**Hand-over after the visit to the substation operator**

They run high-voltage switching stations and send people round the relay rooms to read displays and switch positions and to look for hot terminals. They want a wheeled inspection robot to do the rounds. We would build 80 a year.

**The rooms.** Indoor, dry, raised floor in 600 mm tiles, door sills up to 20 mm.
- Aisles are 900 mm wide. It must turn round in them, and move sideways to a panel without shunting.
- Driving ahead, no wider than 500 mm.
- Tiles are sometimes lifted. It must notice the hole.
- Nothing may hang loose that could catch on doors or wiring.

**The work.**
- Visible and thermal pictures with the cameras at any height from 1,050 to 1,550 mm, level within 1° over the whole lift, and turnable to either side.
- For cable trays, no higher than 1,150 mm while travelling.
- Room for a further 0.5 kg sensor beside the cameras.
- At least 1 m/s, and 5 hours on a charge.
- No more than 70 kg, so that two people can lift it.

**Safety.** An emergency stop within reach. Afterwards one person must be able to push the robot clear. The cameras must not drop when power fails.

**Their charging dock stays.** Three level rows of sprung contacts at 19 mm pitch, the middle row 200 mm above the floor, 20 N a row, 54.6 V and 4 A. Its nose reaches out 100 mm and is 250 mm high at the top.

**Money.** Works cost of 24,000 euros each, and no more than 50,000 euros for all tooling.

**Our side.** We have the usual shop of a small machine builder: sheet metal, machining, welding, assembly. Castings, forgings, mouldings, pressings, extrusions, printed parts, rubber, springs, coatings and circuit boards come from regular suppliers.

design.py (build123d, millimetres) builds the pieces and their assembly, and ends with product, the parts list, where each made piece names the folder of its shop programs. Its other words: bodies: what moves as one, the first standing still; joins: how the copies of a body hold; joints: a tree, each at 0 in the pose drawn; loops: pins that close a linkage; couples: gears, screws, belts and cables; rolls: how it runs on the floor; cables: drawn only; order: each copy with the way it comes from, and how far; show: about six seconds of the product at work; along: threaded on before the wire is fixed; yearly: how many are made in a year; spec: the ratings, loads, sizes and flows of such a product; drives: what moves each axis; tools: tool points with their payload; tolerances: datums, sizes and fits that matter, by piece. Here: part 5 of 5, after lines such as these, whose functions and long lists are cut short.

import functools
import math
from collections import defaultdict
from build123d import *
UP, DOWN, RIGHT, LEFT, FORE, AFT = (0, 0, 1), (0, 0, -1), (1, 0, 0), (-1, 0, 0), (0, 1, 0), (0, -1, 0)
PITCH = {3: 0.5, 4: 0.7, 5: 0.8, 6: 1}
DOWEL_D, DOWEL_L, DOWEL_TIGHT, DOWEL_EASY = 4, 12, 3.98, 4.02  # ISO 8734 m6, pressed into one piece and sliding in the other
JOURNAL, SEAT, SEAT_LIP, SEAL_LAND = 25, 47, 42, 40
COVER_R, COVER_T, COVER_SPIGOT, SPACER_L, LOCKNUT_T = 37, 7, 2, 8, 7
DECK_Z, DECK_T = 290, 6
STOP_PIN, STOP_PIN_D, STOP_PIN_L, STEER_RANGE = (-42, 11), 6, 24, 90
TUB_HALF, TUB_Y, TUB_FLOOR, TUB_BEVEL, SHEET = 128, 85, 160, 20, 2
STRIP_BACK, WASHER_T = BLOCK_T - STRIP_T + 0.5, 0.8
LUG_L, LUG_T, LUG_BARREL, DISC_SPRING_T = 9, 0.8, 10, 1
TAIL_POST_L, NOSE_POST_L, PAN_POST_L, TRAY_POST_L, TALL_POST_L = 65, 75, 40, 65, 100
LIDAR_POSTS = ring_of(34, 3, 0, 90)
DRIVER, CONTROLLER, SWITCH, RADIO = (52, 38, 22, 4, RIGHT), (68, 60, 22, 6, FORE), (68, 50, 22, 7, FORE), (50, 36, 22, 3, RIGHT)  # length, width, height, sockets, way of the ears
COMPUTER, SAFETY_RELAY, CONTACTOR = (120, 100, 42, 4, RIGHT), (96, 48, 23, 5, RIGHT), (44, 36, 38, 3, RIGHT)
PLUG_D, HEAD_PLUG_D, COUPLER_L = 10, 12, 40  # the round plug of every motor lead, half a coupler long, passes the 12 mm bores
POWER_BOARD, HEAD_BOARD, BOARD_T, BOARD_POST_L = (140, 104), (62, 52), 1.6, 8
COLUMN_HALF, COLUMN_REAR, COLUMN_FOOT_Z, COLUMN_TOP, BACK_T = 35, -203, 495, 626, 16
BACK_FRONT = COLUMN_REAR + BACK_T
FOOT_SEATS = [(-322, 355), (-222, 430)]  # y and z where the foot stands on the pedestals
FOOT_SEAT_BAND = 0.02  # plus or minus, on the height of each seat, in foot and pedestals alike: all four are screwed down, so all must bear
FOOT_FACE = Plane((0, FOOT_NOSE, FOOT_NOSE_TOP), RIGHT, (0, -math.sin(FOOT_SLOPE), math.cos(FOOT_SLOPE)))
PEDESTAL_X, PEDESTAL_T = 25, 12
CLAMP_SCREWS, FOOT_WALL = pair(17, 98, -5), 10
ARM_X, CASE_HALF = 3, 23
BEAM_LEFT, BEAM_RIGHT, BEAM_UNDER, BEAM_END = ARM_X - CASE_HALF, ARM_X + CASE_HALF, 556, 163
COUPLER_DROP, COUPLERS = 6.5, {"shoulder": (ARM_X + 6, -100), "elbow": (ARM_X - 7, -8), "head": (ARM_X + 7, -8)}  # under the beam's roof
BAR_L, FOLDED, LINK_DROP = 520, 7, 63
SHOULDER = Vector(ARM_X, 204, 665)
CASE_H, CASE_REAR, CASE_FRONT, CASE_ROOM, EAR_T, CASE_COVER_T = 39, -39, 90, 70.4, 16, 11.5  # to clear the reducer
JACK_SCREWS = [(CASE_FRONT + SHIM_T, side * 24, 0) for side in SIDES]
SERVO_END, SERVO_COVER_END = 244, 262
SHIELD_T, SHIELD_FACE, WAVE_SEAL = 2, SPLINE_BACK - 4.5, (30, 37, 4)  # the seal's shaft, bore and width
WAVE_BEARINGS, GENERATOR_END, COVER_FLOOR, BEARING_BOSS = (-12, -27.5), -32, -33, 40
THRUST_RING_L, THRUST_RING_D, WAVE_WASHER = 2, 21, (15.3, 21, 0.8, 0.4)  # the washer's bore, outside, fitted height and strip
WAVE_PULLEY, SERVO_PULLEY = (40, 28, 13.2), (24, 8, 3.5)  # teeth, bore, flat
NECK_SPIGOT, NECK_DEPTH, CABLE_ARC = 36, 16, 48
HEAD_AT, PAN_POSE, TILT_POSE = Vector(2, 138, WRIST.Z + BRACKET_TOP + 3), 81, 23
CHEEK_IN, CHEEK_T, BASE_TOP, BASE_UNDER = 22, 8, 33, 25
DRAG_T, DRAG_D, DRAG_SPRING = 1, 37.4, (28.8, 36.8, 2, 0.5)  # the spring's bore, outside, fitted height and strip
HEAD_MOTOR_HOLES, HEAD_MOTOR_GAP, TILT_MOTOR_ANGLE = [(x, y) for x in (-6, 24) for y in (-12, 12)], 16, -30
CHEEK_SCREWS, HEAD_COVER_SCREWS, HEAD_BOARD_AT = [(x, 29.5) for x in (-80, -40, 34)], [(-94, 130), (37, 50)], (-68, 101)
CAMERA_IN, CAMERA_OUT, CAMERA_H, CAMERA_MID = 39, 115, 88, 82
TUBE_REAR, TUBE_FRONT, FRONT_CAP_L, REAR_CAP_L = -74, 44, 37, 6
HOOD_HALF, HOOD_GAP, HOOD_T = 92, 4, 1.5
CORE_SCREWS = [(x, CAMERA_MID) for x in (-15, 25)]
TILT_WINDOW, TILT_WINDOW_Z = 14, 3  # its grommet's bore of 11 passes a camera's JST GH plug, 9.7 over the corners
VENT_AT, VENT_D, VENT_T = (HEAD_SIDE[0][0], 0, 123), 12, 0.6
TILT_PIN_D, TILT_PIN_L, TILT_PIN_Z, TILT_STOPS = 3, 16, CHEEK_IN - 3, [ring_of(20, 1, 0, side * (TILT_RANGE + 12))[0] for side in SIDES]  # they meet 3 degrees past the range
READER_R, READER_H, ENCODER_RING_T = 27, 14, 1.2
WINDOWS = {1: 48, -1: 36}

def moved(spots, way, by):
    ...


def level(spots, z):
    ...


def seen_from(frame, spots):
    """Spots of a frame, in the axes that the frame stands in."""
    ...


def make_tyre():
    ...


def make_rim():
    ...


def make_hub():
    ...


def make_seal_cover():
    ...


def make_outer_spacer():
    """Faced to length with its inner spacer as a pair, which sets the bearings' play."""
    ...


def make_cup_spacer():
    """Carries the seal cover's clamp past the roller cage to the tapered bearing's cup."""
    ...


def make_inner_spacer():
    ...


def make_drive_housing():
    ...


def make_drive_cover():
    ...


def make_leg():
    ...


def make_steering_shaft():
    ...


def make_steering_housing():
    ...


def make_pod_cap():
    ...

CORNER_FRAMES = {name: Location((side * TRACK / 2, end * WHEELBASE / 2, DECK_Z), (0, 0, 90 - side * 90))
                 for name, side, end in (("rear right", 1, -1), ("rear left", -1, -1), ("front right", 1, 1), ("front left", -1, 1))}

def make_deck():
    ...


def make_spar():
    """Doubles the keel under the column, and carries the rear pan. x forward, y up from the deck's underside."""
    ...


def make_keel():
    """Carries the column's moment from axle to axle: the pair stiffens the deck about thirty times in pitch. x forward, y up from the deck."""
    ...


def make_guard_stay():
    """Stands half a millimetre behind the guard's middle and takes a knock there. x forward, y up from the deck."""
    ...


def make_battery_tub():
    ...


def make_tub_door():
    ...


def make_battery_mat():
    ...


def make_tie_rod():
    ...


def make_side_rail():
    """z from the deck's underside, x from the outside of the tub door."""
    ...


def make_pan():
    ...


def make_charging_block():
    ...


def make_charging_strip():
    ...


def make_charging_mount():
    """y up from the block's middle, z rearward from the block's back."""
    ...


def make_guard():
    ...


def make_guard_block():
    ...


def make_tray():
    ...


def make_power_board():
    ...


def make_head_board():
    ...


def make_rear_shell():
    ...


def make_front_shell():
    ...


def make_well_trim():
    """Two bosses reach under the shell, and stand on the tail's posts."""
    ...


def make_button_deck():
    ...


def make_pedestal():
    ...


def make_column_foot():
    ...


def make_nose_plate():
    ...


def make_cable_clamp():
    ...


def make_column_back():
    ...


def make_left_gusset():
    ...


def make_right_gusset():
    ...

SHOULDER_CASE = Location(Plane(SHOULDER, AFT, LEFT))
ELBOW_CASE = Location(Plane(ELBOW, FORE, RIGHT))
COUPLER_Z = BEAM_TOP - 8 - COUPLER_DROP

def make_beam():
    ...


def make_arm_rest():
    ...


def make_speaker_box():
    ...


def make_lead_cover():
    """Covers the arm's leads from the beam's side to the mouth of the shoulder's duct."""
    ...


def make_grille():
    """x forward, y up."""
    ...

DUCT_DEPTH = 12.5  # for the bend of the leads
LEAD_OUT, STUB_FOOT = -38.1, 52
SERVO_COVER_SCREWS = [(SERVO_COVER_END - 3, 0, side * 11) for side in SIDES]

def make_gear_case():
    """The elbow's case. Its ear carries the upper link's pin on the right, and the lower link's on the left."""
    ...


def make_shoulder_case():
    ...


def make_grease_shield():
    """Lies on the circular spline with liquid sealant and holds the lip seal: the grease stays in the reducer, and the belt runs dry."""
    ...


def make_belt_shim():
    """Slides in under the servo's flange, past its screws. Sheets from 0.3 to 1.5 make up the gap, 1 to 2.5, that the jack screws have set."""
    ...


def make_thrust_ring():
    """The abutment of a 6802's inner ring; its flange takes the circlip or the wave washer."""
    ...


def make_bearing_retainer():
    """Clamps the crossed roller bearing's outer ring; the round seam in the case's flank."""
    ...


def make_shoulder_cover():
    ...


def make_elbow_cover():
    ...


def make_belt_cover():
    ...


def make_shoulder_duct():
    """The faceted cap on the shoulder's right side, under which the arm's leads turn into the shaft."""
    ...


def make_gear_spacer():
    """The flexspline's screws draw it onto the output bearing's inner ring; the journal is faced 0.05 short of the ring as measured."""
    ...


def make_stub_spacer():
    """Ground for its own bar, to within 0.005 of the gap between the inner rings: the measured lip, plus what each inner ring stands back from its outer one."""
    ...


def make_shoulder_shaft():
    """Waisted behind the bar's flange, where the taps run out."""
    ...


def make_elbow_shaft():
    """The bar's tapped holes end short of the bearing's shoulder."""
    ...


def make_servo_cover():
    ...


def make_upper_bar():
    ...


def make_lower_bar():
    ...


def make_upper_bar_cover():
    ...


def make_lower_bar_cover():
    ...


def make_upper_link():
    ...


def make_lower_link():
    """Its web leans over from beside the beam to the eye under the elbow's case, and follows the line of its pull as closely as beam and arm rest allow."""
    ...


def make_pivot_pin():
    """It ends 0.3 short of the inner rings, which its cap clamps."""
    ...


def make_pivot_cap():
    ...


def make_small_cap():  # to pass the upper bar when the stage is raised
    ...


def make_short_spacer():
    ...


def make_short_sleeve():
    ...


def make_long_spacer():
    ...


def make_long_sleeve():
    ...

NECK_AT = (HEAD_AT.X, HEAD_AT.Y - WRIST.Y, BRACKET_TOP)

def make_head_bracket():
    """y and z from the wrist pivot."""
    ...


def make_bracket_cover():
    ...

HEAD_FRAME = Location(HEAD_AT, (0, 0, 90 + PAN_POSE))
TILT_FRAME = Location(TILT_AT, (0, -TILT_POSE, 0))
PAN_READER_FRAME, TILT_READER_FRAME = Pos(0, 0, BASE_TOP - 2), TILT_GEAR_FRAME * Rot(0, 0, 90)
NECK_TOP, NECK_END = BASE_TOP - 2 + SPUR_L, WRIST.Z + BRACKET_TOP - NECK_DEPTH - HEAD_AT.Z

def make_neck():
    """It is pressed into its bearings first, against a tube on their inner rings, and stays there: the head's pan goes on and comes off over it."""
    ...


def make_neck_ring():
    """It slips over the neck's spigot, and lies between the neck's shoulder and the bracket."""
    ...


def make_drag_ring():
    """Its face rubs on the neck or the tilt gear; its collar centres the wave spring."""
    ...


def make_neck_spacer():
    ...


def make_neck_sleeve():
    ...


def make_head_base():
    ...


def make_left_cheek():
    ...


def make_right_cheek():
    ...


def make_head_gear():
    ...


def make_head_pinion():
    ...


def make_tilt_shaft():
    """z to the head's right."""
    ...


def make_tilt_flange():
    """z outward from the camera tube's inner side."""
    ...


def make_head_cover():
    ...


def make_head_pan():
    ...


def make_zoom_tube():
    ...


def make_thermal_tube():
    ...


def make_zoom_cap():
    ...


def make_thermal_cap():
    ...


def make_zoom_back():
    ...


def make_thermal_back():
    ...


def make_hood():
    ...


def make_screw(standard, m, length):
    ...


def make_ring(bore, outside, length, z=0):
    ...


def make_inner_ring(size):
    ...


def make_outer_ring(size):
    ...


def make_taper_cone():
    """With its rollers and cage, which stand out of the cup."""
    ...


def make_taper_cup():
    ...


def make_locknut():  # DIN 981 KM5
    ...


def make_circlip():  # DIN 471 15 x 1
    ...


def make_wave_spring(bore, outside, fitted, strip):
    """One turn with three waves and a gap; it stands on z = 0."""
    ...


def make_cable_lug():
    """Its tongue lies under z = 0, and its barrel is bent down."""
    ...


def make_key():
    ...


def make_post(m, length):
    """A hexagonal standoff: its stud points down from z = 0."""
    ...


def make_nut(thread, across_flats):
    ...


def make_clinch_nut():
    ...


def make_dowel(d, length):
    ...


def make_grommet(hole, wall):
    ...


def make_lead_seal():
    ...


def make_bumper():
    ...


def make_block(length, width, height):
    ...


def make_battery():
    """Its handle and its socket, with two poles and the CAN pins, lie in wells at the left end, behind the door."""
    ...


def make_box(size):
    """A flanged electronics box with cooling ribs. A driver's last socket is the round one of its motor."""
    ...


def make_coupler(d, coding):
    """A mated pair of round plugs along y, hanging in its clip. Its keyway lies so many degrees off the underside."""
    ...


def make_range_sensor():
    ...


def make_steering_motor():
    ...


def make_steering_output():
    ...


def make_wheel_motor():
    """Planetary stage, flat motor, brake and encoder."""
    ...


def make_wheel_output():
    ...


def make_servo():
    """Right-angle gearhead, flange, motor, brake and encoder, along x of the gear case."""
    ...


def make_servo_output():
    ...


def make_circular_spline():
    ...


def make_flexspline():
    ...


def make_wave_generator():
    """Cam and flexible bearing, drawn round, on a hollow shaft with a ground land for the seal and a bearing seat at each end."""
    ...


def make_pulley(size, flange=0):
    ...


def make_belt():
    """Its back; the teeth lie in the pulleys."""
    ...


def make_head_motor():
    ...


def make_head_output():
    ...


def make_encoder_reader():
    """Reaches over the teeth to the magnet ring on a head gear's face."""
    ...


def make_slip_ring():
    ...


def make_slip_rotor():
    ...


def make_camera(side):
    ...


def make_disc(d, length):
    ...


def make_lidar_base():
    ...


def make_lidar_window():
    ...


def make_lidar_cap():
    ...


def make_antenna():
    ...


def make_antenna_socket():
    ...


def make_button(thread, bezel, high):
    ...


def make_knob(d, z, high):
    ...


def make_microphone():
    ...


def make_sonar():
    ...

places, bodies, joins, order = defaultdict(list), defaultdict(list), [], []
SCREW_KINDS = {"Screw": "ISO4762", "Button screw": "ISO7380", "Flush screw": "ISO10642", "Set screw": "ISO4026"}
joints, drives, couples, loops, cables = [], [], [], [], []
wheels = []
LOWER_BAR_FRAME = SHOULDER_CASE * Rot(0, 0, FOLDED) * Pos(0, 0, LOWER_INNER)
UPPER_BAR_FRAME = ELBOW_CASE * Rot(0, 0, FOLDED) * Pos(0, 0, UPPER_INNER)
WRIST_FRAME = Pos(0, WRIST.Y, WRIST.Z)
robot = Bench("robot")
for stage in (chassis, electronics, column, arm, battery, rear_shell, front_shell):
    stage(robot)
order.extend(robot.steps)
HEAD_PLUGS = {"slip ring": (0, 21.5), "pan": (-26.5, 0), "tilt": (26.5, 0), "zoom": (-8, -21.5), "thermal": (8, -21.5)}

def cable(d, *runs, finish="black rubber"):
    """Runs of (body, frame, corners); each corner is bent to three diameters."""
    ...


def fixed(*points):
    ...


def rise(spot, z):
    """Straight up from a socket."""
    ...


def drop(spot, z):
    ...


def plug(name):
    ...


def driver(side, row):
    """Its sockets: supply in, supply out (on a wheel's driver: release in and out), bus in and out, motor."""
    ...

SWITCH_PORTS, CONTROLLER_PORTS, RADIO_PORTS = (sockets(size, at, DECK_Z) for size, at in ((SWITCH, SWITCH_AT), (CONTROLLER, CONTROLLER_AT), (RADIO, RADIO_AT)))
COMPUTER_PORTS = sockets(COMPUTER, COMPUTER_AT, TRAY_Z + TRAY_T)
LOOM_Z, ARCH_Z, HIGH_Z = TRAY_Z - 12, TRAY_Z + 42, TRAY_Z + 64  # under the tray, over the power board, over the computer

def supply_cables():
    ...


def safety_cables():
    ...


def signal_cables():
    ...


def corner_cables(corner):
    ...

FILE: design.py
def up_the_column(lane, spot):
    """Between the pedestals, under the clamp, through the foot and into the beam."""
    x, y = spot
    return [fixed((lane, -170, LOOM_Z), (lane, -278, LOOM_Z)), ("chassis", Location(FOOT_FACE), [(lane, 72, -FOOT_WALL - 4), (lane, 116, -FOOT_WALL - 4)]),
            fixed((x, y - 177, 469 - y), (x, y - 177, 515), (ARM_X + lane, -148, 550))]


def at_coupler(name, end, run):
    """Straight out of a coupler's front (1) or rear (-1) end."""
    x, y = COUPLERS[name]
    return [(x, y + end * (COUPLER_L / 2 + by), COUPLER_Z) for by in (0, run)]


def through_the_arm(name, y):
    """From a coupler through the shoulder's shaft and the lower bar to the elbow's stub."""
    duct = 6 - CASE_HALF - CASE_COVER_T - DUCT_DEPTH
    return [fixed(*at_coupler(name, 1, 8), (COUPLERS[name][0], 58, 602 + y), (48, 58, 602 + y)), ("chassis", SHOULDER_CASE, [(122, y, duct), (0, y, duct)]),
            ("lower bar", LOWER_BAR_FRAME, [(0, y, 22), (BAR_L - 70, y, 22), (BAR_L - 40, y, 30), (BAR_L + 2, y, 30)])]


def arm_cables():
    left, right = (rise(driver(side, 0)[3], LOOM_Z + 6) for side in (-1, 1))
    cable(5, fixed(*right, (44, -24, LOOM_Z + 6), (44, -140, LOOM_Z + 6)), *up_the_column(7.5, (3, 3)), fixed(*at_coupler("shoulder", -1, 22)[::-1]))
    cable(5, fixed(at_coupler("shoulder", 1, 0)[0]), ("chassis", SHOULDER_CASE, [(SERVO_END + 9, COUPLER_Z - SHOULDER.Z, 0), (SERVO_END + 9, -17, 0), (SERVO_END, -8, 0)]))
    cable(5, fixed(*left, (-44, -24, LOOM_Z + 6), (-44, -140, LOOM_Z + 6)), *up_the_column(-8, (-3, 3)), fixed((ARM_X - 8, -140, 596), *at_coupler("elbow", -1, 14)[::-1]))
    cable(5, *through_the_arm("elbow", -3), ("elbow case", ELBOW_CASE, [(-4, -1, LEAD_OUT), (60, 1.5, LEAD_OUT), (CASE_FRONT + 24, 12, -39), (CASE_FRONT + 24, 12, -16)]))
    for name, port in zip(("zoom", "thermal"), SWITCH_PORTS):
        cable(3, fixed(*rise(port, LOOM_Z), (port[0], -150, LOOM_Z), (port[0] + 6, -150, ARCH_Z + 8), *drop(plug(name), ARCH_Z + 8)), finish="blue rubber")
    x, y, _ = plug("head")
    cable(5.5, fixed(*rise(plug("head"), ARCH_Z), (x, y - 35, ARCH_Z), (x, y - 35, LOOM_Z)), fixed((-2.5, -200, LOOM_Z), (-2.5, -278, LOOM_Z)), *up_the_column(-2.5, (-3, -3))[1:],
          fixed((ARM_X - 2.5, -140, 594), (ARM_X, -74, 596), *at_coupler("head", -1, 12)[::-1]))
    cable(5.5, *through_the_arm("head", 2.8), ("elbow case", ELBOW_CASE, [(-1, 2.5, COVER_FLOOR)]), ("upper bar", UPPER_BAR_FRAME, [(0, 0, 21), (BAR_L - CABLE_ARC, 0, 21)]),
          ("head bracket", WRIST_FRAME, [(-20, -CABLE_ARC, -6), (-20, -30, -49), (NECK_AT[0] + 4, -76, -49), (*NECK_AT[:2], -4)]), ("head bracket", Pos(HEAD_AT), [(0, 0, NECK_END)]))
    cable(4, ("head bracket", Pos(HEAD_AT), [(0, 0, NECK_END + COUPLER_L / 2), (0, 0, NECK_TOP - 20)]))
    cable(2.5, fixed(*rise(COMPUTER_PORTS[2], HIGH_Z), (32, -146, HIGH_Z), (32, -146, LOOM_Z)), *up_the_column(2.5, (3, -3)),
          fixed((ARM_X + 2.5, -140, 596), (ARM_X + 2.5, -72, 603), (BEAM_RIGHT + 7, -72, 603), (BEAM_RIGHT + 7, -85, 603)))


def head_cables():
    def on_board(name, z):
        return [(HEAD_BOARD_AT[0] + HEAD_PLUGS[name][0], y, HEAD_BOARD_AT[1] - HEAD_PLUGS[name][1]) for y in (BOARD_POST_L + BOARD_T + 6 - CHEEK_IN, z)]

    cable(2.5, ("head", HEAD_FRAME, [(0, 0, NECK_TOP + 4), (0, 0, 58), (-3, -26, 58), (-28, -21, 62), (-34, -17, 82), (-38, 6, 82), *on_board("slip ring", 6)[::-1]]))
    cable(2, ("head", HEAD_FRAME, [*on_board("pan", 6), (-80, 9, 87), (-80, 9, BASE_TOP + HEAD_MOTOR_GAP + 25)]))
    cable(2, ("head", HEAD_FRAME, [*on_board("tilt", 2), (-40, 2, 82), (-26, -4, 73), (-12, -4, 74)]))
    reader = seen_from(TILT_READER_FRAME, drop((READER_R - 8, 0, READER_H), READER_H + 7))
    cable(2, ("head", HEAD_FRAME, [*on_board("tilt", 1), (-38, 1, 116), *reader]))
    cable(2, ("head", HEAD_FRAME, [*on_board("pan", 19), (-94, 19, 44), (-20, 19, 46), (8, 19, 44), (READER_R - 8, 12, 43), (READER_R - 8, 5, 43)]))
    for side, name in ((1, "zoom"), (-1, "thermal")):
        cable(2, ("head", HEAD_FRAME, [*on_board(name, 11 + 3 * side), (-88, 11 + 3 * side, 104), (-66, 11 + 3 * side, 88)]), ("cameras", HEAD_FRAME * TILT_FRAME, [(-26, 2 * side - TILT_WINDOW_Z, 0), (0, 2 * side - TILT_WINDOW_Z, 0), (0, side * (CAMERA_MID - 24), 0)]))


supply_cables()
safety_cables()
signal_cables()
for name in CORNER_FRAMES:
    corner_cables(name)
arm_cables()
head_cables()

BLACK, MATT_BLACK, GLOSS, SILVER, PALE = "#25262a anodised", "#242528 plastic", "#17181a paint", "#c9cbcd paint", "#d9dadb paint"
ALUMINIUM, SHEET_ALUMINIUM, STEEL, ALLOY_STEEL = "aluminium 6061-T6", "aluminium 5052-H32", "steel C45", "alloy steel 42CrMo4"
MADE = {
    "Tyre": ("rubber NR", "#69686b rubber"), "Rim": (ALUMINIUM, "#45464e paint"), "Hub": (STEEL, "blackened steel"), "Seal cover": (ALUMINIUM, BLACK),
    "Outer spacer": (ALUMINIUM, "aluminium"), "Inner spacer": (STEEL, "blackened steel"), "Drive housing": (ALUMINIUM, BLACK), "Drive cover": ("ABS", MATT_BLACK),

    "Leg": (ALUMINIUM, BLACK), "Steering shaft": (STEEL, "blackened steel"), "Steering housing": (ALUMINIUM, BLACK), "Pod cap": ("ABS", MATT_BLACK),
    "Deck": (ALUMINIUM, BLACK), "Battery tub": (SHEET_ALUMINIUM, BLACK), "Tub door": ("PA12", MATT_BLACK), "Tie rod": (ALUMINIUM, "aluminium"),
    "Side rail": ("PA12", PALE), "Pan": (SHEET_ALUMINIUM, BLACK), "Charging block": ("acetal (POM)", "black plastic"), "Charging strip": ("copper", "#d8c8b0 nickel"),
    "Charging mount": ("PA12", MATT_BLACK), "Guard": (SHEET_ALUMINIUM, BLACK), "Guard block": (ALUMINIUM, BLACK), "Tray": (SHEET_ALUMINIUM, "aluminium"),
    "Battery mat": ("rubber EPDM", "black rubber"), "Power board": ("FR4", "green"), "Head board": ("FR4", "green"),
    "Rear shell": ("ABS", SILVER), "Front shell": ("ABS", GLOSS), "Well trim": ("PA12", "#0a64e0 paint"), "Button deck": ("PA12", MATT_BLACK),
    "Pedestal": (ALUMINIUM, BLACK), "Column foot": (ALUMINIUM, BLACK), "Nose plate": (ALUMINIUM, BLACK), "Cable clamp": ("PA12", MATT_BLACK), "Column back": (ALUMINIUM, BLACK),
    "Left gusset": (ALUMINIUM, BLACK), "Right gusset": (ALUMINIUM, BLACK), "Beam": (ALUMINIUM, BLACK), "Arm rest": (ALUMINIUM, BLACK),
    "Speaker box": ("PA12", MATT_BLACK), "Grille": (SHEET_ALUMINIUM, BLACK),
    "Gear case": (ALUMINIUM, BLACK), "Shoulder cover": (ALUMINIUM, BLACK), "Elbow cover": ("aluminium 7075-T6", BLACK), "Shoulder duct": ("PA12", MATT_BLACK),
    "Gear spacer": ("stainless steel 304", "stainless steel"), "Shoulder shaft": (STEEL, "blackened steel"), "Elbow shaft": (STEEL, "blackened steel"), "Servo cover": ("PA12", MATT_BLACK),
    "Upper bar": (ALUMINIUM, BLACK), "Lower bar": (ALUMINIUM, BLACK), "Upper bar cover": (SHEET_ALUMINIUM, BLACK), "Lower bar cover": (SHEET_ALUMINIUM, BLACK),
    "Upper link": (ALUMINIUM, BLACK), "Lower link": (ALUMINIUM, BLACK), "Pivot pin": (ALLOY_STEEL, "blackened steel"), "Shoulder case": (ALUMINIUM, BLACK),
    "Pivot cap": (ALUMINIUM, BLACK), "Short spacer": (STEEL, "blackened steel"), "Long spacer": (STEEL, "blackened steel"), "Head bracket": (ALUMINIUM, BLACK), "Bracket cover": (SHEET_ALUMINIUM, BLACK),
    "Neck": (ALUMINIUM, "aluminium"), "Neck spacer": (ALUMINIUM, "aluminium"), "Head base": (ALUMINIUM, "aluminium"), "Left cheek": (ALUMINIUM, "aluminium"),
    "Head gear": (ALLOY_STEEL, "blackened steel"), "Head pinion": (ALLOY_STEEL, "blackened steel"), "Tilt shaft": ("stainless steel 303", "stainless steel"), "Tilt flange": (ALUMINIUM, "aluminium"),
    "Head cover": ("PA12", PALE), "Head pan": ("PA12", PALE), "Zoom tube": ("aluminium 6063-T6", PALE), "Thermal tube": ("aluminium 6063-T6", PALE),
    "Zoom cap": ("PA12", MATT_BLACK), "Thermal cap": ("PA12", MATT_BLACK), "Zoom back": ("PA12", MATT_BLACK), "Hood": (SHEET_ALUMINIUM, SILVER),
    "Thermal back": ("PA12", MATT_BLACK), "Right cheek": (ALUMINIUM, "aluminium"), "Stub spacer": (STEEL, "steel"),
    "Spar": (ALUMINIUM, BLACK), "Guard stay": (ALUMINIUM, BLACK), "Small cap": (ALUMINIUM, BLACK), "Keel": (ALUMINIUM, BLACK), "Cup spacer": (STEEL, "blackened steel"),
    "Bearing retainer": (ALUMINIUM, BLACK), "Belt cover": ("PA12", MATT_BLACK), "Short sleeve": (ALUMINIUM, "aluminium"), "Long sleeve": (ALUMINIUM, "aluminium"), "Neck sleeve": (ALUMINIUM, "aluminium"),
    "Grease shield": ("aluminium 7075-T6", "aluminium"), "Belt shim": ("stainless steel 304", "stainless steel"), "Thrust ring": (STEEL, "blackened steel"), "Drag ring": ("acetal (POM)", "black plastic"),
    "Neck ring": (ALUMINIUM, "aluminium"), "Lead cover": ("PA12", MATT_BLACK),
}


def bought(name, finish, material, grams, threads=()):
    return {"bought": name, "finish": finish, "material": material, "grams": grams, **({"threads": list(threads)} if threads else {})}


def thread(male, d, start, way, length, pitch=None):
    return {"male": male, "d": d, "pitch": pitch or PITCH[d], "from": list(start), "to": list(moved([start], way, length)[0])}


def post(m, length):
    return bought(f"hexagonal standoff M{m} x {length}, male-female", "blackened steel", "mild steel S235", round(length * m * m / 50, 1),
                  [thread(True, m, (0, 0, 0), DOWN, 2 * m - 2), thread(False, m, (0, 0, length), DOWN, min(length - 1, 10))])


WHEEL_MOTOR = "flat brushless motor 48 V 120 W with planetary gearhead 25:1, with encoder and power-off brake"
STEERING_MOTOR = "hollow-shaft brushless servo motor 48 V 80 W, strain wave 100:1, with absolute encoder"
ARM_SERVO = "brushless servo 48 V 100 W, 0.32 N m, with 2:1 right-angle gearhead, power-off brake and multi-turn absolute encoder"
REDUCER = "strain wave reducer set, cup type, size 20, high torque, 160:1, hollow wave generator, 52 N m rated, 120 peak, 191 momentary"
HEAD_MOTOR = "stepper worm gearmotor 24 V 8 W, 60:1, self-locking"
SERVO_DRIVER = "CAN servo driver 48 V 10 A with soft start, separate logic supply, encoder input, two safe-torque-off inputs"
LIDAR, SLIP_RING = "16-line lidar 12 V 8 W, Ethernet", "capsule slip ring 12.5 mm, 12 ways, 2 A, Ethernet"
STOP_BUTTON, POWER_BUTTON = "emergency stop button 22 mm, 2 NC, twist to release", "latching push button 19 mm, 48 V 5 A, with green 12 V lamp"
BOUGHT = {
    **{name: {"bought": f"{SCREW_KINDS[kind]} {size}", "finish": "blackened steel"} for name in places for kind, _, size in [name.rpartition(" ")] if kind in SCREW_KINDS},
    **{f"Bearing {size} {ring}": {"bought": f"BEARING {size}"} for size in ("6005", "6804", "6802", "6001", "6801") for ring in ("inner", "outer")},
    **{f"Bearing CRBH3510 {ring}": bought("crossed roller bearing CRBH 3510, 35 x 60 x 10, sealed, 9.1 kN static", "steel", "bearing steel 100Cr6", grams) for ring, grams in (("inner", 45), ("outer", 85))},
    **{f"Bearing 32005 {ring}": bought("tapered roller bearing 32005 X, 25 x 47 x 15", "steel", "bearing steel 100Cr6", 55) for ring in ("inner", "outer")},
    **{f"Bearing CRBH258 {ring}": bought("crossed roller bearing CRBH 258, 25 x 41 x 8, sealed", "steel", "bearing steel 100Cr6", grams) for ring, grams in (("inner", 17), ("outer", 33))},
    **{f"Post M4x{length}": post(4, length) for length in (PAN_POST_L, TRAY_POST_L, NOSE_POST_L, TAIL_POST_L, TALL_POST_L)},
    **{f"Post M3x{length}": post(3, length) for length in (BOARD_POST_L, HEAD_MOTOR_GAP)},
    **{f"Insert M{m}": {"bought": f"INSERT M{m}x{length}"} for m, length in ((3, 4), (4, 6), (5, 7))},
    **{f"Nut M{d}": bought(f"panel nut M{d} x 1", "nickel", "brass C360", d / 7, [thread(False, d, (0, 0, 0), UP, 3, 1)]) for d in (12, 19, 22)},
    "Spacer 3x4": bought("round spacer 3.2 x 5.5 x 4", "aluminium", ALUMINIUM, 0.2), "Clinch nut M6": {"bought": "CLINCH M6"},
    "Stop pin": bought("hardened dowel pin ISO 8734 6 m6 x 24", "steel", "bearing steel 100Cr6", 5), "Rest pad": {"bought": "FOOT 20x5"},
    "Dowel": bought("hardened dowel pin ISO 8734 4 m6 x 12", "steel", "bearing steel 100Cr6", 1.2), "Tilt pin": bought("hardened dowel pin ISO 8734 3 m6 x 16", "steel", "bearing steel 100Cr6", 0.9),
    **{f"Grommet {d}x{wall}": bought(f"push-in grommet for a {d} mm hole, {wall} mm long", "black rubber", "rubber EPDM", 0.5) for d, wall in ((12, 4), (TILT_WINDOW, 6), (20, 2), (20, 6))},
    "Key": bought("parallel key DIN 6885 A 6 x 6 x 14", "steel", STEEL, 4),
    "Locknut": bought("bearing locknut DIN 981 KM5, M25 x 1.5", "steel", STEEL, 25, [thread(False, JOURNAL, (0, 0, 0), UP, LOCKNUT_T, 1.5)]),
    "Shaft seal": bought("radial shaft seal 40 x 52 x 5 NBR", "black rubber", "rubber NBR", 8),
    "Wave seal": bought("radial shaft seal 30 x 37 x 4 NBR", "black rubber", "rubber NBR", 3), "Lead seal": bought("slit cable grommet for a 12 mm bore and a 6 mm cable", "black rubber", "rubber EPDM", 2),
    "Circlip": {**bought("circlip DIN 471 15 x 1", "blackened steel", "spring steel", 0.7), "flexible": True},
    "Wave washer": {**bought("wave washer 15.3 x 21 x 0.4, free height 1.5, 120 N at 0.8", "steel", "spring steel", 0.3), "flexible": True},
    "Drag spring": {**bought("wave washer 28.8 x 36.8 x 0.5, free height 3.8, 110 N at 2", "steel", "spring steel", 1.6), "flexible": True},
    "Washer M4": {"bought": "ISO7089 M4"}, "Terminal screw": {"bought": "ISO4762 M4x8", "finish": "stainless steel"},
    "Spring washer M4": bought("conical spring washer DIN 6796 4, free height 1.3, screwed flat", "stainless steel", "stainless spring steel 301", 0.4),
    "Cable lug": bought("tinned ring terminal M4 for 1.5 mm2, bent 90 degrees", "tin", "copper", 1), "Vent": bought("self-adhesive vent of polyester fleece, 12 mm", PALE, "PET", 0.1),
    "Wheel motor": bought(WHEEL_MOTOR, "dark grey paint", ALUMINIUM, 900), "Wheel motor shaft": bought(WHEEL_MOTOR, "steel", STEEL, 70),
    "Steering motor": bought(STEERING_MOTOR, "dark grey paint", ALUMINIUM, 420), "Steering motor output": bought(STEERING_MOTOR, "steel", STEEL, 130),
    "Arm servo": bought(ARM_SERVO, "dark grey paint", ALUMINIUM, 850, [thread(False, 3, (SERVO_END, y, z), LEFT, 7) for _, y, z in SERVO_COVER_SCREWS] + [thread(False, 3, spot, RIGHT, 6) for spot in JACK_SCREWS]),
    "Arm servo shaft": bought(ARM_SERVO, "steel", STEEL, 35),
    **{name: bought(REDUCER, "steel", ALLOY_STEEL, grams) for name, grams in (("Circular spline", 110), ("Flexspline", 45), ("Wave generator", 125))},
    **{name: bought(f"timing pulley 3GT, {teeth} teeth, for a 6 mm belt, bore {bore} with a flat", "aluminium", ALUMINIUM, grams)
       for name, (teeth, bore, _), grams in (("Wave pulley", WAVE_PULLEY, 10), ("Servo pulley", SERVO_PULLEY, 8))},
    "Belt": bought("timing belt 216-3GT-6", "black rubber", "rubber CR", 3),
    "Encoder ring": bought("magnetic code ring 28.2 x 37 x 1.2", "steel", "stainless steel 430", 4),
    "Encoder reader": bought("read head of an absolute magnetic ring encoder, 3.3 V, 16 bit, PWM output", "black plastic", "PBT-GF30", 5),
    "Head motor": bought(HEAD_MOTOR, "zinc steel", "zinc", 180, [thread(False, 3, spot, UP, 9) for spot in level(HEAD_MOTOR_HOLES, HEAD_MOTOR_GAP)]),
    "Head motor shaft": bought(HEAD_MOTOR, "steel", STEEL, 10),
    "Slip ring": bought(SLIP_RING, "black plastic", "PBT-GF30", 8), "Slip ring rotor": bought(SLIP_RING, "black plastic", "PBT-GF30", 2),
    **{f"{kind} camera": bought(name, "dark grey paint", ALUMINIUM, grams, [thread(False, 3, (x, 0, 3 - CAMERA_H / 2), UP, 8) for x, _ in CORE_SCREWS])
       for kind, name, grams in (("Zoom", "30x zoom block camera 1080p, 12 V 4 W", 260), ("Thermal", "thermal imaging core 640 x 512, 12 V 2 W", 140))},
    "Zoom window": bought("coated glass window 48 x 2", "clear", "glass", 9), "Thermal window": bought("germanium window 36 x 2", "#4a4458 chrome", "glass", 11),
    "Battery": bought("lithium-ion battery 48 V 15 Ah with handle, thermistor, and BMS protection with charge switch, gauge and CAN", "#2c4f8f plastic", "ABS", 4500),
    "Servo driver": bought(f"{SERVO_DRIVER}, and a safe brake output that drops with them", "dark grey paint", ALUMINIUM, 80),
    "Wheel driver": bought(f"{SERVO_DRIVER}, and a brake output with its own release input", "dark grey paint", ALUMINIUM, 80),
    "Safety relay": bought("two-channel safety relay 24 V 2 W with inputs for two stop buttons, cross-fault detection, monitored reset, and instant and 0.5 s delayed contacts", "yellow plastic", "PA6", 140),
    "Contactor": bought("sealed DC contactor, breaks 50 A at 100 V DC, coil 24 V 3 W, with mirror contact", "black plastic", "PBT-GF30", 120),
    "Release button": bought("momentary push button 19 mm, 48 V 1 A, for the wheel brakes' release", "chrome", "stainless steel 304", 18, [thread(True, 19, (0, 0, 0), DOWN, 14, 1)]),
    "Reset button": bought("momentary push button 19 mm, 48 V 1 A, blue, for the safety relay's reset", "#1e5bc6 anodised", ALUMINIUM, 12, [thread(True, 19, (0, 0, 0), DOWN, 14, 1)]),
    "Range sensor": bought("time-of-flight range sensor 12 V 0.3 W, 8 x 8 zones over 45 degrees, 4 m, CAN", "black plastic", "PC", 4),
    **{f"{name} coupler": bought(f"keyed round in-line connector pair, {kind}, in a self-adhesive clip", "black plastic", "PA6", 8)
       for name, kind in (("Shoulder", "10 mm, 8 ways, coding A"), ("Elbow", "10 mm, 8 ways, coding B"), ("Head", "12 mm, 12 ways"))},
    "Neck socket": bought("keyed round connector socket, 12 ways", "black plastic", "PA6", 4),
    "Motion controller": bought("motion controller with inertial sensor, 12 V 2 W", "dark grey paint", ALUMINIUM, 100),
    "Ethernet switch": bought("6-port Ethernet switch 12 V 2 W with passive PoE", "dark grey paint", ALUMINIUM, 100),
    "Radio": bought("dual-antenna Wi-Fi client 12 V 4 W", "dark grey paint", ALUMINIUM, 90),
    "Computer": bought("fanless navigation computer 12 V 20 W", "aluminium", ALUMINIUM, 650),
    "Lidar base": bought(LIDAR, PALE, ALUMINIUM, 420, [thread(False, 4, spot, UP, 8) for spot in LIDAR_POSTS]),
    "Lidar window": bought(LIDAR, "#0b4a6b plastic", "PC", 280), "Lidar cap": bought(LIDAR, PALE, ALUMINIUM, 130),
    "Antenna": bought("screw-on Wi-Fi rod antenna", "white plastic", "ABS", 35, [thread(False, 12, (0, 0, 2), UP, 11, 1)]),
    "Antenna socket": bought("coaxial bulkhead socket, M12", "nickel", "brass C360", 15, [thread(True, 12, (0, 0, 0), DOWN, 16, 1), thread(True, 12, (0, 0, 2), UP, 10, 1)]),
    "Stop button": bought(STOP_BUTTON, "#5c0c1e plastic", "PA6", 35, [thread(True, 22, (0, 0, 0), DOWN, 14, 1)]), "Stop knob": bought(STOP_BUTTON, "#9c1230 plastic", "PA6", 8),
    "Power button": bought(POWER_BUTTON, "chrome", "stainless steel 304", 20, [thread(True, 19, (0, 0, 0), DOWN, 14, 1)]), "Power lens": bought(POWER_BUTTON, "#5fe08a plastic", "PC", 2),
    "Microphone": bought("dome microphone 12 V, M6 stud", "black plastic", "ABS", 40, [thread(True, 6, (0, 0, 0), DOWN, 5.5)]),
    "Speaker": bought("speaker 50 x 22, 8 ohm 2 W", "black plastic", "ABS", 15), "Sonar": bought("ultrasonic range sensor 12 V", "black plastic", "PBT-GF30", 12),
}


def stepped_seats(x, datum):
    """Both seats are gauged just in front of their screws, from a face of the same finish pass."""
    return {"general": "ISO 2768-mK", "datums": [datum], "features": [{"at": [x, y + 6, z], "place": FOOT_SEAT_BAND} for y, z in FOOT_SEATS]}


product = {
    "name": "Wheeled substation inspection robot",
    "yearly": 80,
    "pieces": {**{name: {"folder": name.lower().replace(" ", "_"), "material": material, "finish": finish} for name, (material, finish) in MADE.items()}, **BOUGHT},
    "bodies": {"chassis": bodies["chassis"], **bodies},
    "joins": joins,
    "joints": sorted(joints, key=lambda joint: ["chassis", "lower bar", "elbow case", "upper bar", "head bracket", "head", joint["on"]].index(joint["on"])),
    "loops": loops,
    "couples": couples,
    "drives": drives,
    "rolls": {"along": list(FORE), "wheels": wheels},
    "tools": [{"on": "Zoom cap-1", "at": seen_from(HEAD_FRAME * TILT_FRAME, [(TUBE_FRONT + FRONT_CAP_L, CAMERA_MID, 0)])[0], "payload_kg": 0.5}],
    "cables": cables,
    "order": order,
    "show": [{"move": {"roll": 500}, "seconds": 1.5},
             {"move": {"shoulder": 60, "elbow": 48, "tilt": -TILT_POSE}, "seconds": 2},
             {"move": {"pan": -150, "tilt": -50}, "seconds": 1.2},
             {"move": {"pan": 0, "tilt": 10}, "seconds": 1},
             {"move": {"shoulder": 0, "elbow": 0, "tilt": 0, **{f"{corner} steering": 53 * (1 if corner in ("front right", "rear left") else -1) for corner in CORNER_FRAMES}}, "seconds": 2}],
    "tolerances": {"Pedestal": stepped_seats(0, [0, FOOT_SEATS[0][0] + 6, DECK_Z]), "Column foot": stepped_seats(PEDESTAL_X, [-PEDESTAL_X, BACK_FRONT, COLUMN_FOOT_Z])},
    "spec": {"size": [440, 760, 1000], "grams": 63000, "volts": 48, "run_hours": 5},
}


def copies(name, piece):
    return [place * piece for place in places[name]]


if __name__ == "__main__":
    assembly = Compound(children=[
        *copies("Deck", make_deck()),  # Deck
        *copies("Spar", make_spar()),  # Spar
        *copies("Pedestal", make_pedestal()),  # Pedestal
        *copies("Guard stay", make_guard_stay()),  # Guard stay
        *copies("Guard block", make_guard_block()),  # Guard block
        *copies("Guard", make_guard()),  # Guard
        *copies("Battery tub", make_battery_tub()),  # Battery tub
        *copies("Drive housing", make_drive_housing()),  # Drive housing
        *copies("Outer spacer", make_outer_spacer()),  # Outer spacer
        *copies("Inner spacer", make_inner_spacer()),  # Inner spacer
        *copies("Seal cover", make_seal_cover()),  # Seal cover
        *copies("Hub", make_hub()),  # Hub
        *copies("Drive cover", make_drive_cover()),  # Drive cover
        *copies("Tyre", make_tyre()),  # Tyre
        *copies("Rim", make_rim()),  # Rim
        *copies("Steering housing", make_steering_housing()),  # Steering housing
        *copies("Steering shaft", make_steering_shaft()),  # Steering shaft
        *copies("Leg", make_leg()),  # Leg
        *copies("Pod cap", make_pod_cap()),  # Pod cap
        *copies("Charging block", make_charging_block()),  # Charging block
        *copies("Charging strip", make_charging_strip()),  # Charging strip
        *copies("Pan", make_pan()),  # Pan
        *copies("Charging mount", make_charging_mount()),  # Charging mount
        *copies("Tray", make_tray()),  # Tray
        *copies("Power board", make_power_board()),  # Power board
        *copies("Button deck", make_button_deck()),  # Button deck
        *copies("Rear shell", make_rear_shell()),  # Rear shell
        *copies("Well trim", make_well_trim()),  # Well trim
        *copies("Column foot", make_column_foot()),  # Column foot
        *copies("Cable clamp", make_cable_clamp()),  # Cable clamp
        *copies("Nose plate", make_nose_plate()),  # Nose plate
        *copies("Column back", make_column_back()),  # Column back
        *copies("Left gusset", make_left_gusset()),  # Left gusset
        *copies("Beam", make_beam()),  # Beam
        *copies("Right gusset", make_right_gusset()),  # Right gusset
        *copies("Speaker box", make_speaker_box()),  # Speaker box
        *copies("Grille", make_grille()),  # Grille
        *copies("Arm rest", make_arm_rest()),  # Arm rest
        *copies("Gear case", make_gear_case()),  # Gear case
        *copies("Pivot pin", make_pivot_pin()),  # Pivot pin
        *copies("Shoulder shaft", make_shoulder_shaft()),  # Shoulder shaft
        *copies("Gear spacer", make_gear_spacer()),  # Gear spacer
        *copies("Shoulder cover", make_shoulder_cover()),  # Shoulder cover
        *copies("Servo cover", make_servo_cover()),  # Servo cover
        *copies("Shoulder duct", make_shoulder_duct()),  # Shoulder duct
        *copies("Shoulder case", make_shoulder_case()),  # Shoulder case
        *copies("Elbow shaft", make_elbow_shaft()),  # Elbow shaft
        *copies("Elbow cover", make_elbow_cover()),  # Elbow cover
        *copies("Lower link", make_lower_link()),  # Lower link
        *copies("Short spacer", make_short_spacer()),  # Short spacer
        *copies("Pivot cap", make_pivot_cap()),  # Pivot cap
        *copies("Lower bar", make_lower_bar()),  # Lower bar
        *copies("Stub spacer", make_stub_spacer()),  # Stub spacer
        *copies("Lower bar cover", make_lower_bar_cover()),  # Lower bar cover
        *copies("Head bracket", make_head_bracket()),  # Head bracket
        *copies("Head base", make_head_base()),  # Head base
        *copies("Neck spacer", make_neck_spacer()),  # Neck spacer
        *copies("Head gear", make_head_gear()),  # Head gear
        *copies("Head pinion", make_head_pinion()),  # Head pinion
        *copies("Tilt shaft", make_tilt_shaft()),  # Tilt shaft
        *copies("Left cheek", make_left_cheek()),  # Left cheek
        *copies("Right cheek", make_right_cheek()),  # Right cheek
        *copies("Head board", make_head_board()),  # Head board
        *copies("Head pan", make_head_pan()),  # Head pan
        *copies("Neck", make_neck()),  # Neck
        *copies("Head cover", make_head_cover()),  # Head cover
        *copies("Zoom tube", make_zoom_tube()),  # Zoom tube
        *copies("Tilt flange", make_tilt_flange()),  # Tilt flange
        *copies("Zoom cap", make_zoom_cap()),  # Zoom cap
        *copies("Zoom back", make_zoom_back()),  # Zoom back
        *copies("Hood", make_hood()),  # Hood
        *copies("Thermal tube", make_thermal_tube()),  # Thermal tube
        *copies("Thermal cap", make_thermal_cap()),  # Thermal cap
        *copies("Thermal back", make_thermal_back()),  # Thermal back
        *copies("Bracket cover", make_bracket_cover()),  # Bracket cover
        *copies("Upper bar", make_upper_bar()),  # Upper bar
        *copies("Upper bar cover", make_upper_bar_cover()),  # Upper bar cover
        *copies("Upper link", make_upper_link()),  # Upper link
        *copies("Long spacer", make_long_spacer()),  # Long spacer
        *copies("Small cap", make_small_cap()),  # Small cap
        *copies("Battery mat", make_battery_mat()),  # Battery mat
        *copies("Tub door", make_tub_door()),  # Tub door
        *copies("Side rail", make_side_rail()),  # Side rail
        *copies("Tie rod", make_tie_rod()),  # Tie rod
        *copies("Front shell", make_front_shell()),  # Front shell
        *copies("Keel", make_keel()),  # Keel
        *copies("Cup spacer", make_cup_spacer()),  # Cup spacer
        *copies("Bearing retainer", make_bearing_retainer()),  # Bearing retainer
        *copies("Belt cover", make_belt_cover()),  # Belt cover
        *copies("Short sleeve", make_short_sleeve()),  # Short sleeve
        *copies("Long sleeve", make_long_sleeve()),  # Long sleeve
        *copies("Neck sleeve", make_neck_sleeve()),  # Neck sleeve
        *copies("Grease shield", make_grease_shield()),  # Grease shield
        *copies("Belt shim", make_belt_shim()),  # Belt shim
        *copies("Thrust ring", make_thrust_ring()),  # Thrust ring
        *copies("Drag ring", make_drag_ring()),  # Drag ring
        *copies("Neck ring", make_neck_ring()),  # Neck ring
        *copies("Lead cover", make_lead_cover()),  # Lead cover
        *copies("Grommet 20x6", make_grommet(20, DECK_T)),  # Grommet 20x6
        *copies("Bearing 6005 outer", make_outer_ring("6005")),  # Bearing 6005 outer
        *copies("Bearing 6005 inner", make_inner_ring("6005")),  # Bearing 6005 inner
        *copies("Shaft seal", make_ring(SEAL_LAND, 52.1, 5)),  # Shaft seal
        *copies("Locknut", make_locknut()),  # Locknut
        *copies("Wheel motor", make_wheel_motor()),  # Wheel motor
        *copies("Wheel motor shaft", make_wheel_output()),  # Wheel motor shaft
        *copies("Bearing 32005 outer", make_taper_cup()),  # Bearing 32005 outer
        *copies("Bearing 32005 inner", make_taper_cone()),  # Bearing 32005 inner
        *copies("Key", make_key()),  # Key
        *copies("Steering motor", make_steering_motor()),  # Steering motor
        *copies("Steering motor output", make_steering_output()),  # Steering motor output
        *copies("Stop pin", make_dowel(STOP_PIN_D, STOP_PIN_L)),  # Stop pin
        *copies("Lidar base", make_lidar_base()),  # Lidar base
        *copies("Lidar window", make_lidar_window()),  # Lidar window
        *copies("Lidar cap", make_lidar_cap()),  # Lidar cap
        *copies("Post M4x100", make_post(4, 100)),  # Post M4x100
        *copies("Grommet 20x2", make_grommet(20, SHEET)),  # Grommet 20x2
        *copies("Insert M4", make_ring(4, 5, 6, -6)),  # Insert M4
        *copies("Insert M5", make_ring(5, 6, 7, -7)),  # Insert M5
        *copies("Post M4x40", make_post(4, 40)),  # Post M4x40
        *copies("Servo driver", make_box(DRIVER)),  # Servo driver
        *copies("Wheel driver", make_box(DRIVER)),  # Wheel driver
        *copies("Motion controller", make_box(CONTROLLER)),  # Motion controller
        *copies("Ethernet switch", make_box(SWITCH)),  # Ethernet switch
        *copies("Radio", make_box(RADIO)),  # Radio
        *copies("Computer", make_box(COMPUTER)),  # Computer
        *copies("Post M3x8", make_post(3, 8)),  # Post M3x8
        *copies("Post M4x75", make_post(4, NOSE_POST_L)),  # Post M4x75
        *copies("Post M4x65", make_post(4, 65)),  # Post M4x65
        *copies("Stop button", make_button(22, 26, 19)),  # Stop button
        *copies("Stop knob", make_knob(31, 19, 11)),  # Stop knob
        *copies("Nut M22", make_nut(22, 25)),  # Nut M22
        *copies("Power button", make_button(19, 22, 15)),  # Power button
        *copies("Power lens", make_knob(18, 15, 4)),  # Power lens
        *copies("Nut M19", make_nut(19, 22)),  # Nut M19
        *copies("Antenna", make_antenna()),  # Antenna
        *copies("Nut M12", make_nut(12, 15)),  # Nut M12
        *copies("Microphone", make_microphone()),  # Microphone
        *copies("Insert M3", make_ring(3, 4, 4, -4)),  # Insert M3
        *copies("Speaker", make_block(50, 22, 8)),  # Speaker
        *copies("Rest pad", make_bumper()),  # Rest pad
        *copies("Grommet 12x4", make_grommet(12, 4)),  # Grommet 12x4
        *copies("Bearing 6804 outer", make_outer_ring("6804")),  # Bearing 6804 outer
        *copies("Bearing 6804 inner", make_inner_ring("6804")),  # Bearing 6804 inner
        *copies("Arm servo", make_servo()),  # Arm servo
        *copies("Arm servo shaft", make_servo_output()),  # Arm servo shaft
        *copies("Grommet 14x6", make_grommet(TILT_WINDOW, 6)),  # Grommet 14x6
        *copies("Bearing 6001 outer", make_outer_ring("6001")),  # Bearing 6001 outer
        *copies("Bearing 6001 inner", make_inner_ring("6001")),  # Bearing 6001 inner
        *copies("Bearing CRBH258 outer", make_outer_ring("CRBH258")),  # Bearing CRBH258 outer
        *copies("Bearing CRBH258 inner", make_inner_ring("CRBH258")),  # Bearing CRBH258 inner
        *copies("Head motor", make_head_motor()),  # Head motor
        *copies("Head motor shaft", make_head_output()),  # Head motor shaft
        *copies("Slip ring", make_slip_ring()),  # Slip ring
        *copies("Slip ring rotor", make_slip_rotor()),  # Slip ring rotor
        *copies("Zoom camera", make_camera(1)),  # Zoom camera
        *copies("Zoom window", make_disc(WINDOWS[1], 2)),  # Zoom window
        *copies("Spacer 3x4", make_ring(3.2, 5.5, HOOD_GAP)),  # Spacer 3x4
        *copies("Thermal camera", make_camera(-1)),  # Thermal camera
        *copies("Thermal window", make_disc(WINDOWS[-1], 2)),  # Thermal window
        *copies("Bearing 6801 outer", make_outer_ring("6801")),  # Bearing 6801 outer
        *copies("Bearing 6801 inner", make_inner_ring("6801")),  # Bearing 6801 inner
        *copies("Battery", make_battery()),  # Battery
        *copies("Sonar", make_sonar()),  # Sonar
        *copies("Circular spline", make_circular_spline()),  # Circular spline
        *copies("Flexspline", make_flexspline()),  # Flexspline
        *copies("Wave generator", make_wave_generator()),  # Wave generator
        *copies("Belt", make_belt()),  # Belt
        *copies("Encoder reader", make_encoder_reader()),  # Encoder reader
        *copies("Range sensor", make_range_sensor()),  # Range sensor
        *copies("Shoulder coupler", make_coupler(PLUG_D, 0)),  # Shoulder coupler
        *copies("Elbow coupler", make_coupler(PLUG_D, 40)),  # Elbow coupler
        *copies("Head coupler", make_coupler(HEAD_PLUG_D, 0)),  # Head coupler
        *copies("Antenna socket", make_antenna_socket()),  # Antenna socket
        *copies("Wave pulley", make_pulley(WAVE_PULLEY)),  # Wave pulley
        *copies("Servo pulley", make_pulley(SERVO_PULLEY, 2)),  # Servo pulley
        *copies("Bearing CRBH3510 outer", make_outer_ring("CRBH3510")),  # Bearing CRBH3510 outer
        *copies("Bearing CRBH3510 inner", make_inner_ring("CRBH3510")),  # Bearing CRBH3510 inner
        *copies("Bearing 6802 outer", make_outer_ring("6802")),  # Bearing 6802 outer
        *copies("Bearing 6802 inner", make_inner_ring("6802")),  # Bearing 6802 inner
        *copies("Wave seal", make_ring(WAVE_SEAL[0], WAVE_SEAL[1] + 0.1, WAVE_SEAL[2])),  # Wave seal
        *copies("Circlip", make_circlip()),  # Circlip
        *copies("Wave washer", make_wave_spring(*WAVE_WASHER)),  # Wave washer
        *copies("Drag spring", make_wave_spring(*DRAG_SPRING)),  # Drag spring
        *copies("Lead seal", make_lead_seal()),  # Lead seal
        *copies("Vent", make_disc(VENT_D, VENT_T)),  # Vent
        *copies("Cable lug", make_cable_lug()),  # Cable lug
        *copies("Washer M4", make_ring(4.3, 9, WASHER_T)),  # Washer M4
        *copies("Spring washer M4", make_ring(4.3, 9, DISC_SPRING_T)),  # Spring washer M4
        *copies("Terminal screw", make_screw("ISO4762", 4, 8)),  # Terminal screw
        *copies("Dowel", make_dowel(DOWEL_D, DOWEL_L)),  # Dowel
        *copies("Tilt pin", make_dowel(TILT_PIN_D, TILT_PIN_L)),  # Tilt pin
        *copies("Clinch nut M6", make_clinch_nut()),  # Clinch nut M6
        *copies("Post M3x16", make_post(3, HEAD_MOTOR_GAP)),  # Post M3x16
        *copies("Encoder ring", make_ring(28.2, 37, ENCODER_RING_T)),  # Encoder ring
        *copies("Safety relay", make_box(SAFETY_RELAY)),  # Safety relay
        *copies("Contactor", make_box(CONTACTOR)),  # Contactor
        *copies("Release button", make_button(19, 22, 3)),  # Release button
        *copies("Reset button", make_button(19, 22, 3)),  # Reset button
        *copies("Neck socket", make_disc(12.44, COUPLER_L / 2)),  # Neck socket
        *copies("Button screw M3x10", make_screw("ISO7380", 3, 10)),  # Button screw M3x10
        *copies("Button screw M3x14", make_screw("ISO7380", 3, 14)),  # Button screw M3x14
        *copies("Button screw M3x6", make_screw("ISO7380", 3, 6)),  # Button screw M3x6
        *copies("Button screw M3x8", make_screw("ISO7380", 3, 8)),  # Button screw M3x8
        *copies("Button screw M4x12", make_screw("ISO7380", 4, 12)),  # Button screw M4x12

        *copies("Button screw M4x8", make_screw("ISO7380", 4, 8)),  # Button screw M4x8
        *copies("Button screw M5x12", make_screw("ISO7380", 5, 12)),  # Button screw M5x12
        *copies("Button screw M5x8", make_screw("ISO7380", 5, 8)),  # Button screw M5x8
        *copies("Button screw M6x12", make_screw("ISO7380", 6, 12)),  # Button screw M6x12
        *copies("Flush screw M3x10", make_screw("ISO10642", 3, 10)),  # Flush screw M3x10
        *copies("Flush screw M3x8", make_screw("ISO10642", 3, 8)),  # Flush screw M3x8
        *copies("Flush screw M4x16", make_screw("ISO10642", 4, 16)),  # Flush screw M4x16
        *copies("Flush screw M5x12", make_screw("ISO10642", 5, 12)),  # Flush screw M5x12
        *copies("Screw M3x10", make_screw("ISO4762", 3, 10)),  # Screw M3x10
        *copies("Screw M3x12", make_screw("ISO4762", 3, 12)),  # Screw M3x12
        *copies("Screw M3x20", make_screw("ISO4762", 3, 20)),  # Screw M3x20
        *copies("Screw M3x40", make_screw("ISO4762", 3, 40)),  # Screw M3x40
        *copies("Screw M3x5", make_screw("ISO4762", 3, 5)),  # Screw M3x5
        *copies("Screw M3x6", make_screw("ISO4762", 3, 6)),  # Screw M3x6
        *copies("Screw M4x12", make_screw("ISO4762", 4, 12)),  # Screw M4x12
        *copies("Screw M4x14", make_screw("ISO4762", 4, 14)),  # Screw M4x14
        *copies("Screw M4x16", make_screw("ISO4762", 4, 16)),  # Screw M4x16
        *copies("Screw M4x8", make_screw("ISO4762", 4, 8)),  # Screw M4x8
        *copies("Screw M5x14", make_screw("ISO4762", 5, 14)),  # Screw M5x14
        *copies("Screw M5x16", make_screw("ISO4762", 5, 16)),  # Screw M5x16
        *copies("Screw M5x20", make_screw("ISO4762", 5, 20)),  # Screw M5x20
        *copies("Screw M5x30", make_screw("ISO4762", 5, 30)),  # Screw M5x30
        *copies("Screw M6x10", make_screw("ISO4762", 6, 10)),  # Screw M6x10
        *copies("Screw M6x16", make_screw("ISO4762", 6, 16)),  # Screw M6x16
        *copies("Screw M6x20", make_screw("ISO4762", 6, 20)),  # Screw M6x20
        *copies("Screw M6x40", make_screw("ISO4762", 6, 40)),  # Screw M6x40
        *copies("Screw M6x55", make_screw("ISO4762", 6, 55)),  # Screw M6x55
        *copies("Flush screw M3x20", make_screw("ISO10642", 3, 20)),  # Flush screw M3x20
        *copies("Flush screw M4x20", make_screw("ISO10642", 4, 20)),  # Flush screw M4x20
        *copies("Screw M3x16", make_screw("ISO4762", 3, 16)),  # Screw M3x16
        *copies("Screw M4x30", make_screw("ISO4762", 4, 30)),  # Screw M4x30
        *copies("Screw M4x40", make_screw("ISO4762", 4, 40)),  # Screw M4x40
        *copies("Screw M4x50", make_screw("ISO4762", 4, 50)),  # Screw M4x50
        *copies("Screw M5x10", make_screw("ISO4762", 5, 10)),  # Screw M5x10
        *copies("Screw M6x30", make_screw("ISO4762", 6, 30)),  # Screw M6x30
        *copies("Set screw M3x4", make_screw("ISO4026", 3, 4)),  # Set screw M3x4
        *copies("Set screw M3x10", make_screw("ISO4026", 3, 10)),  # Set screw M3x10
    ])
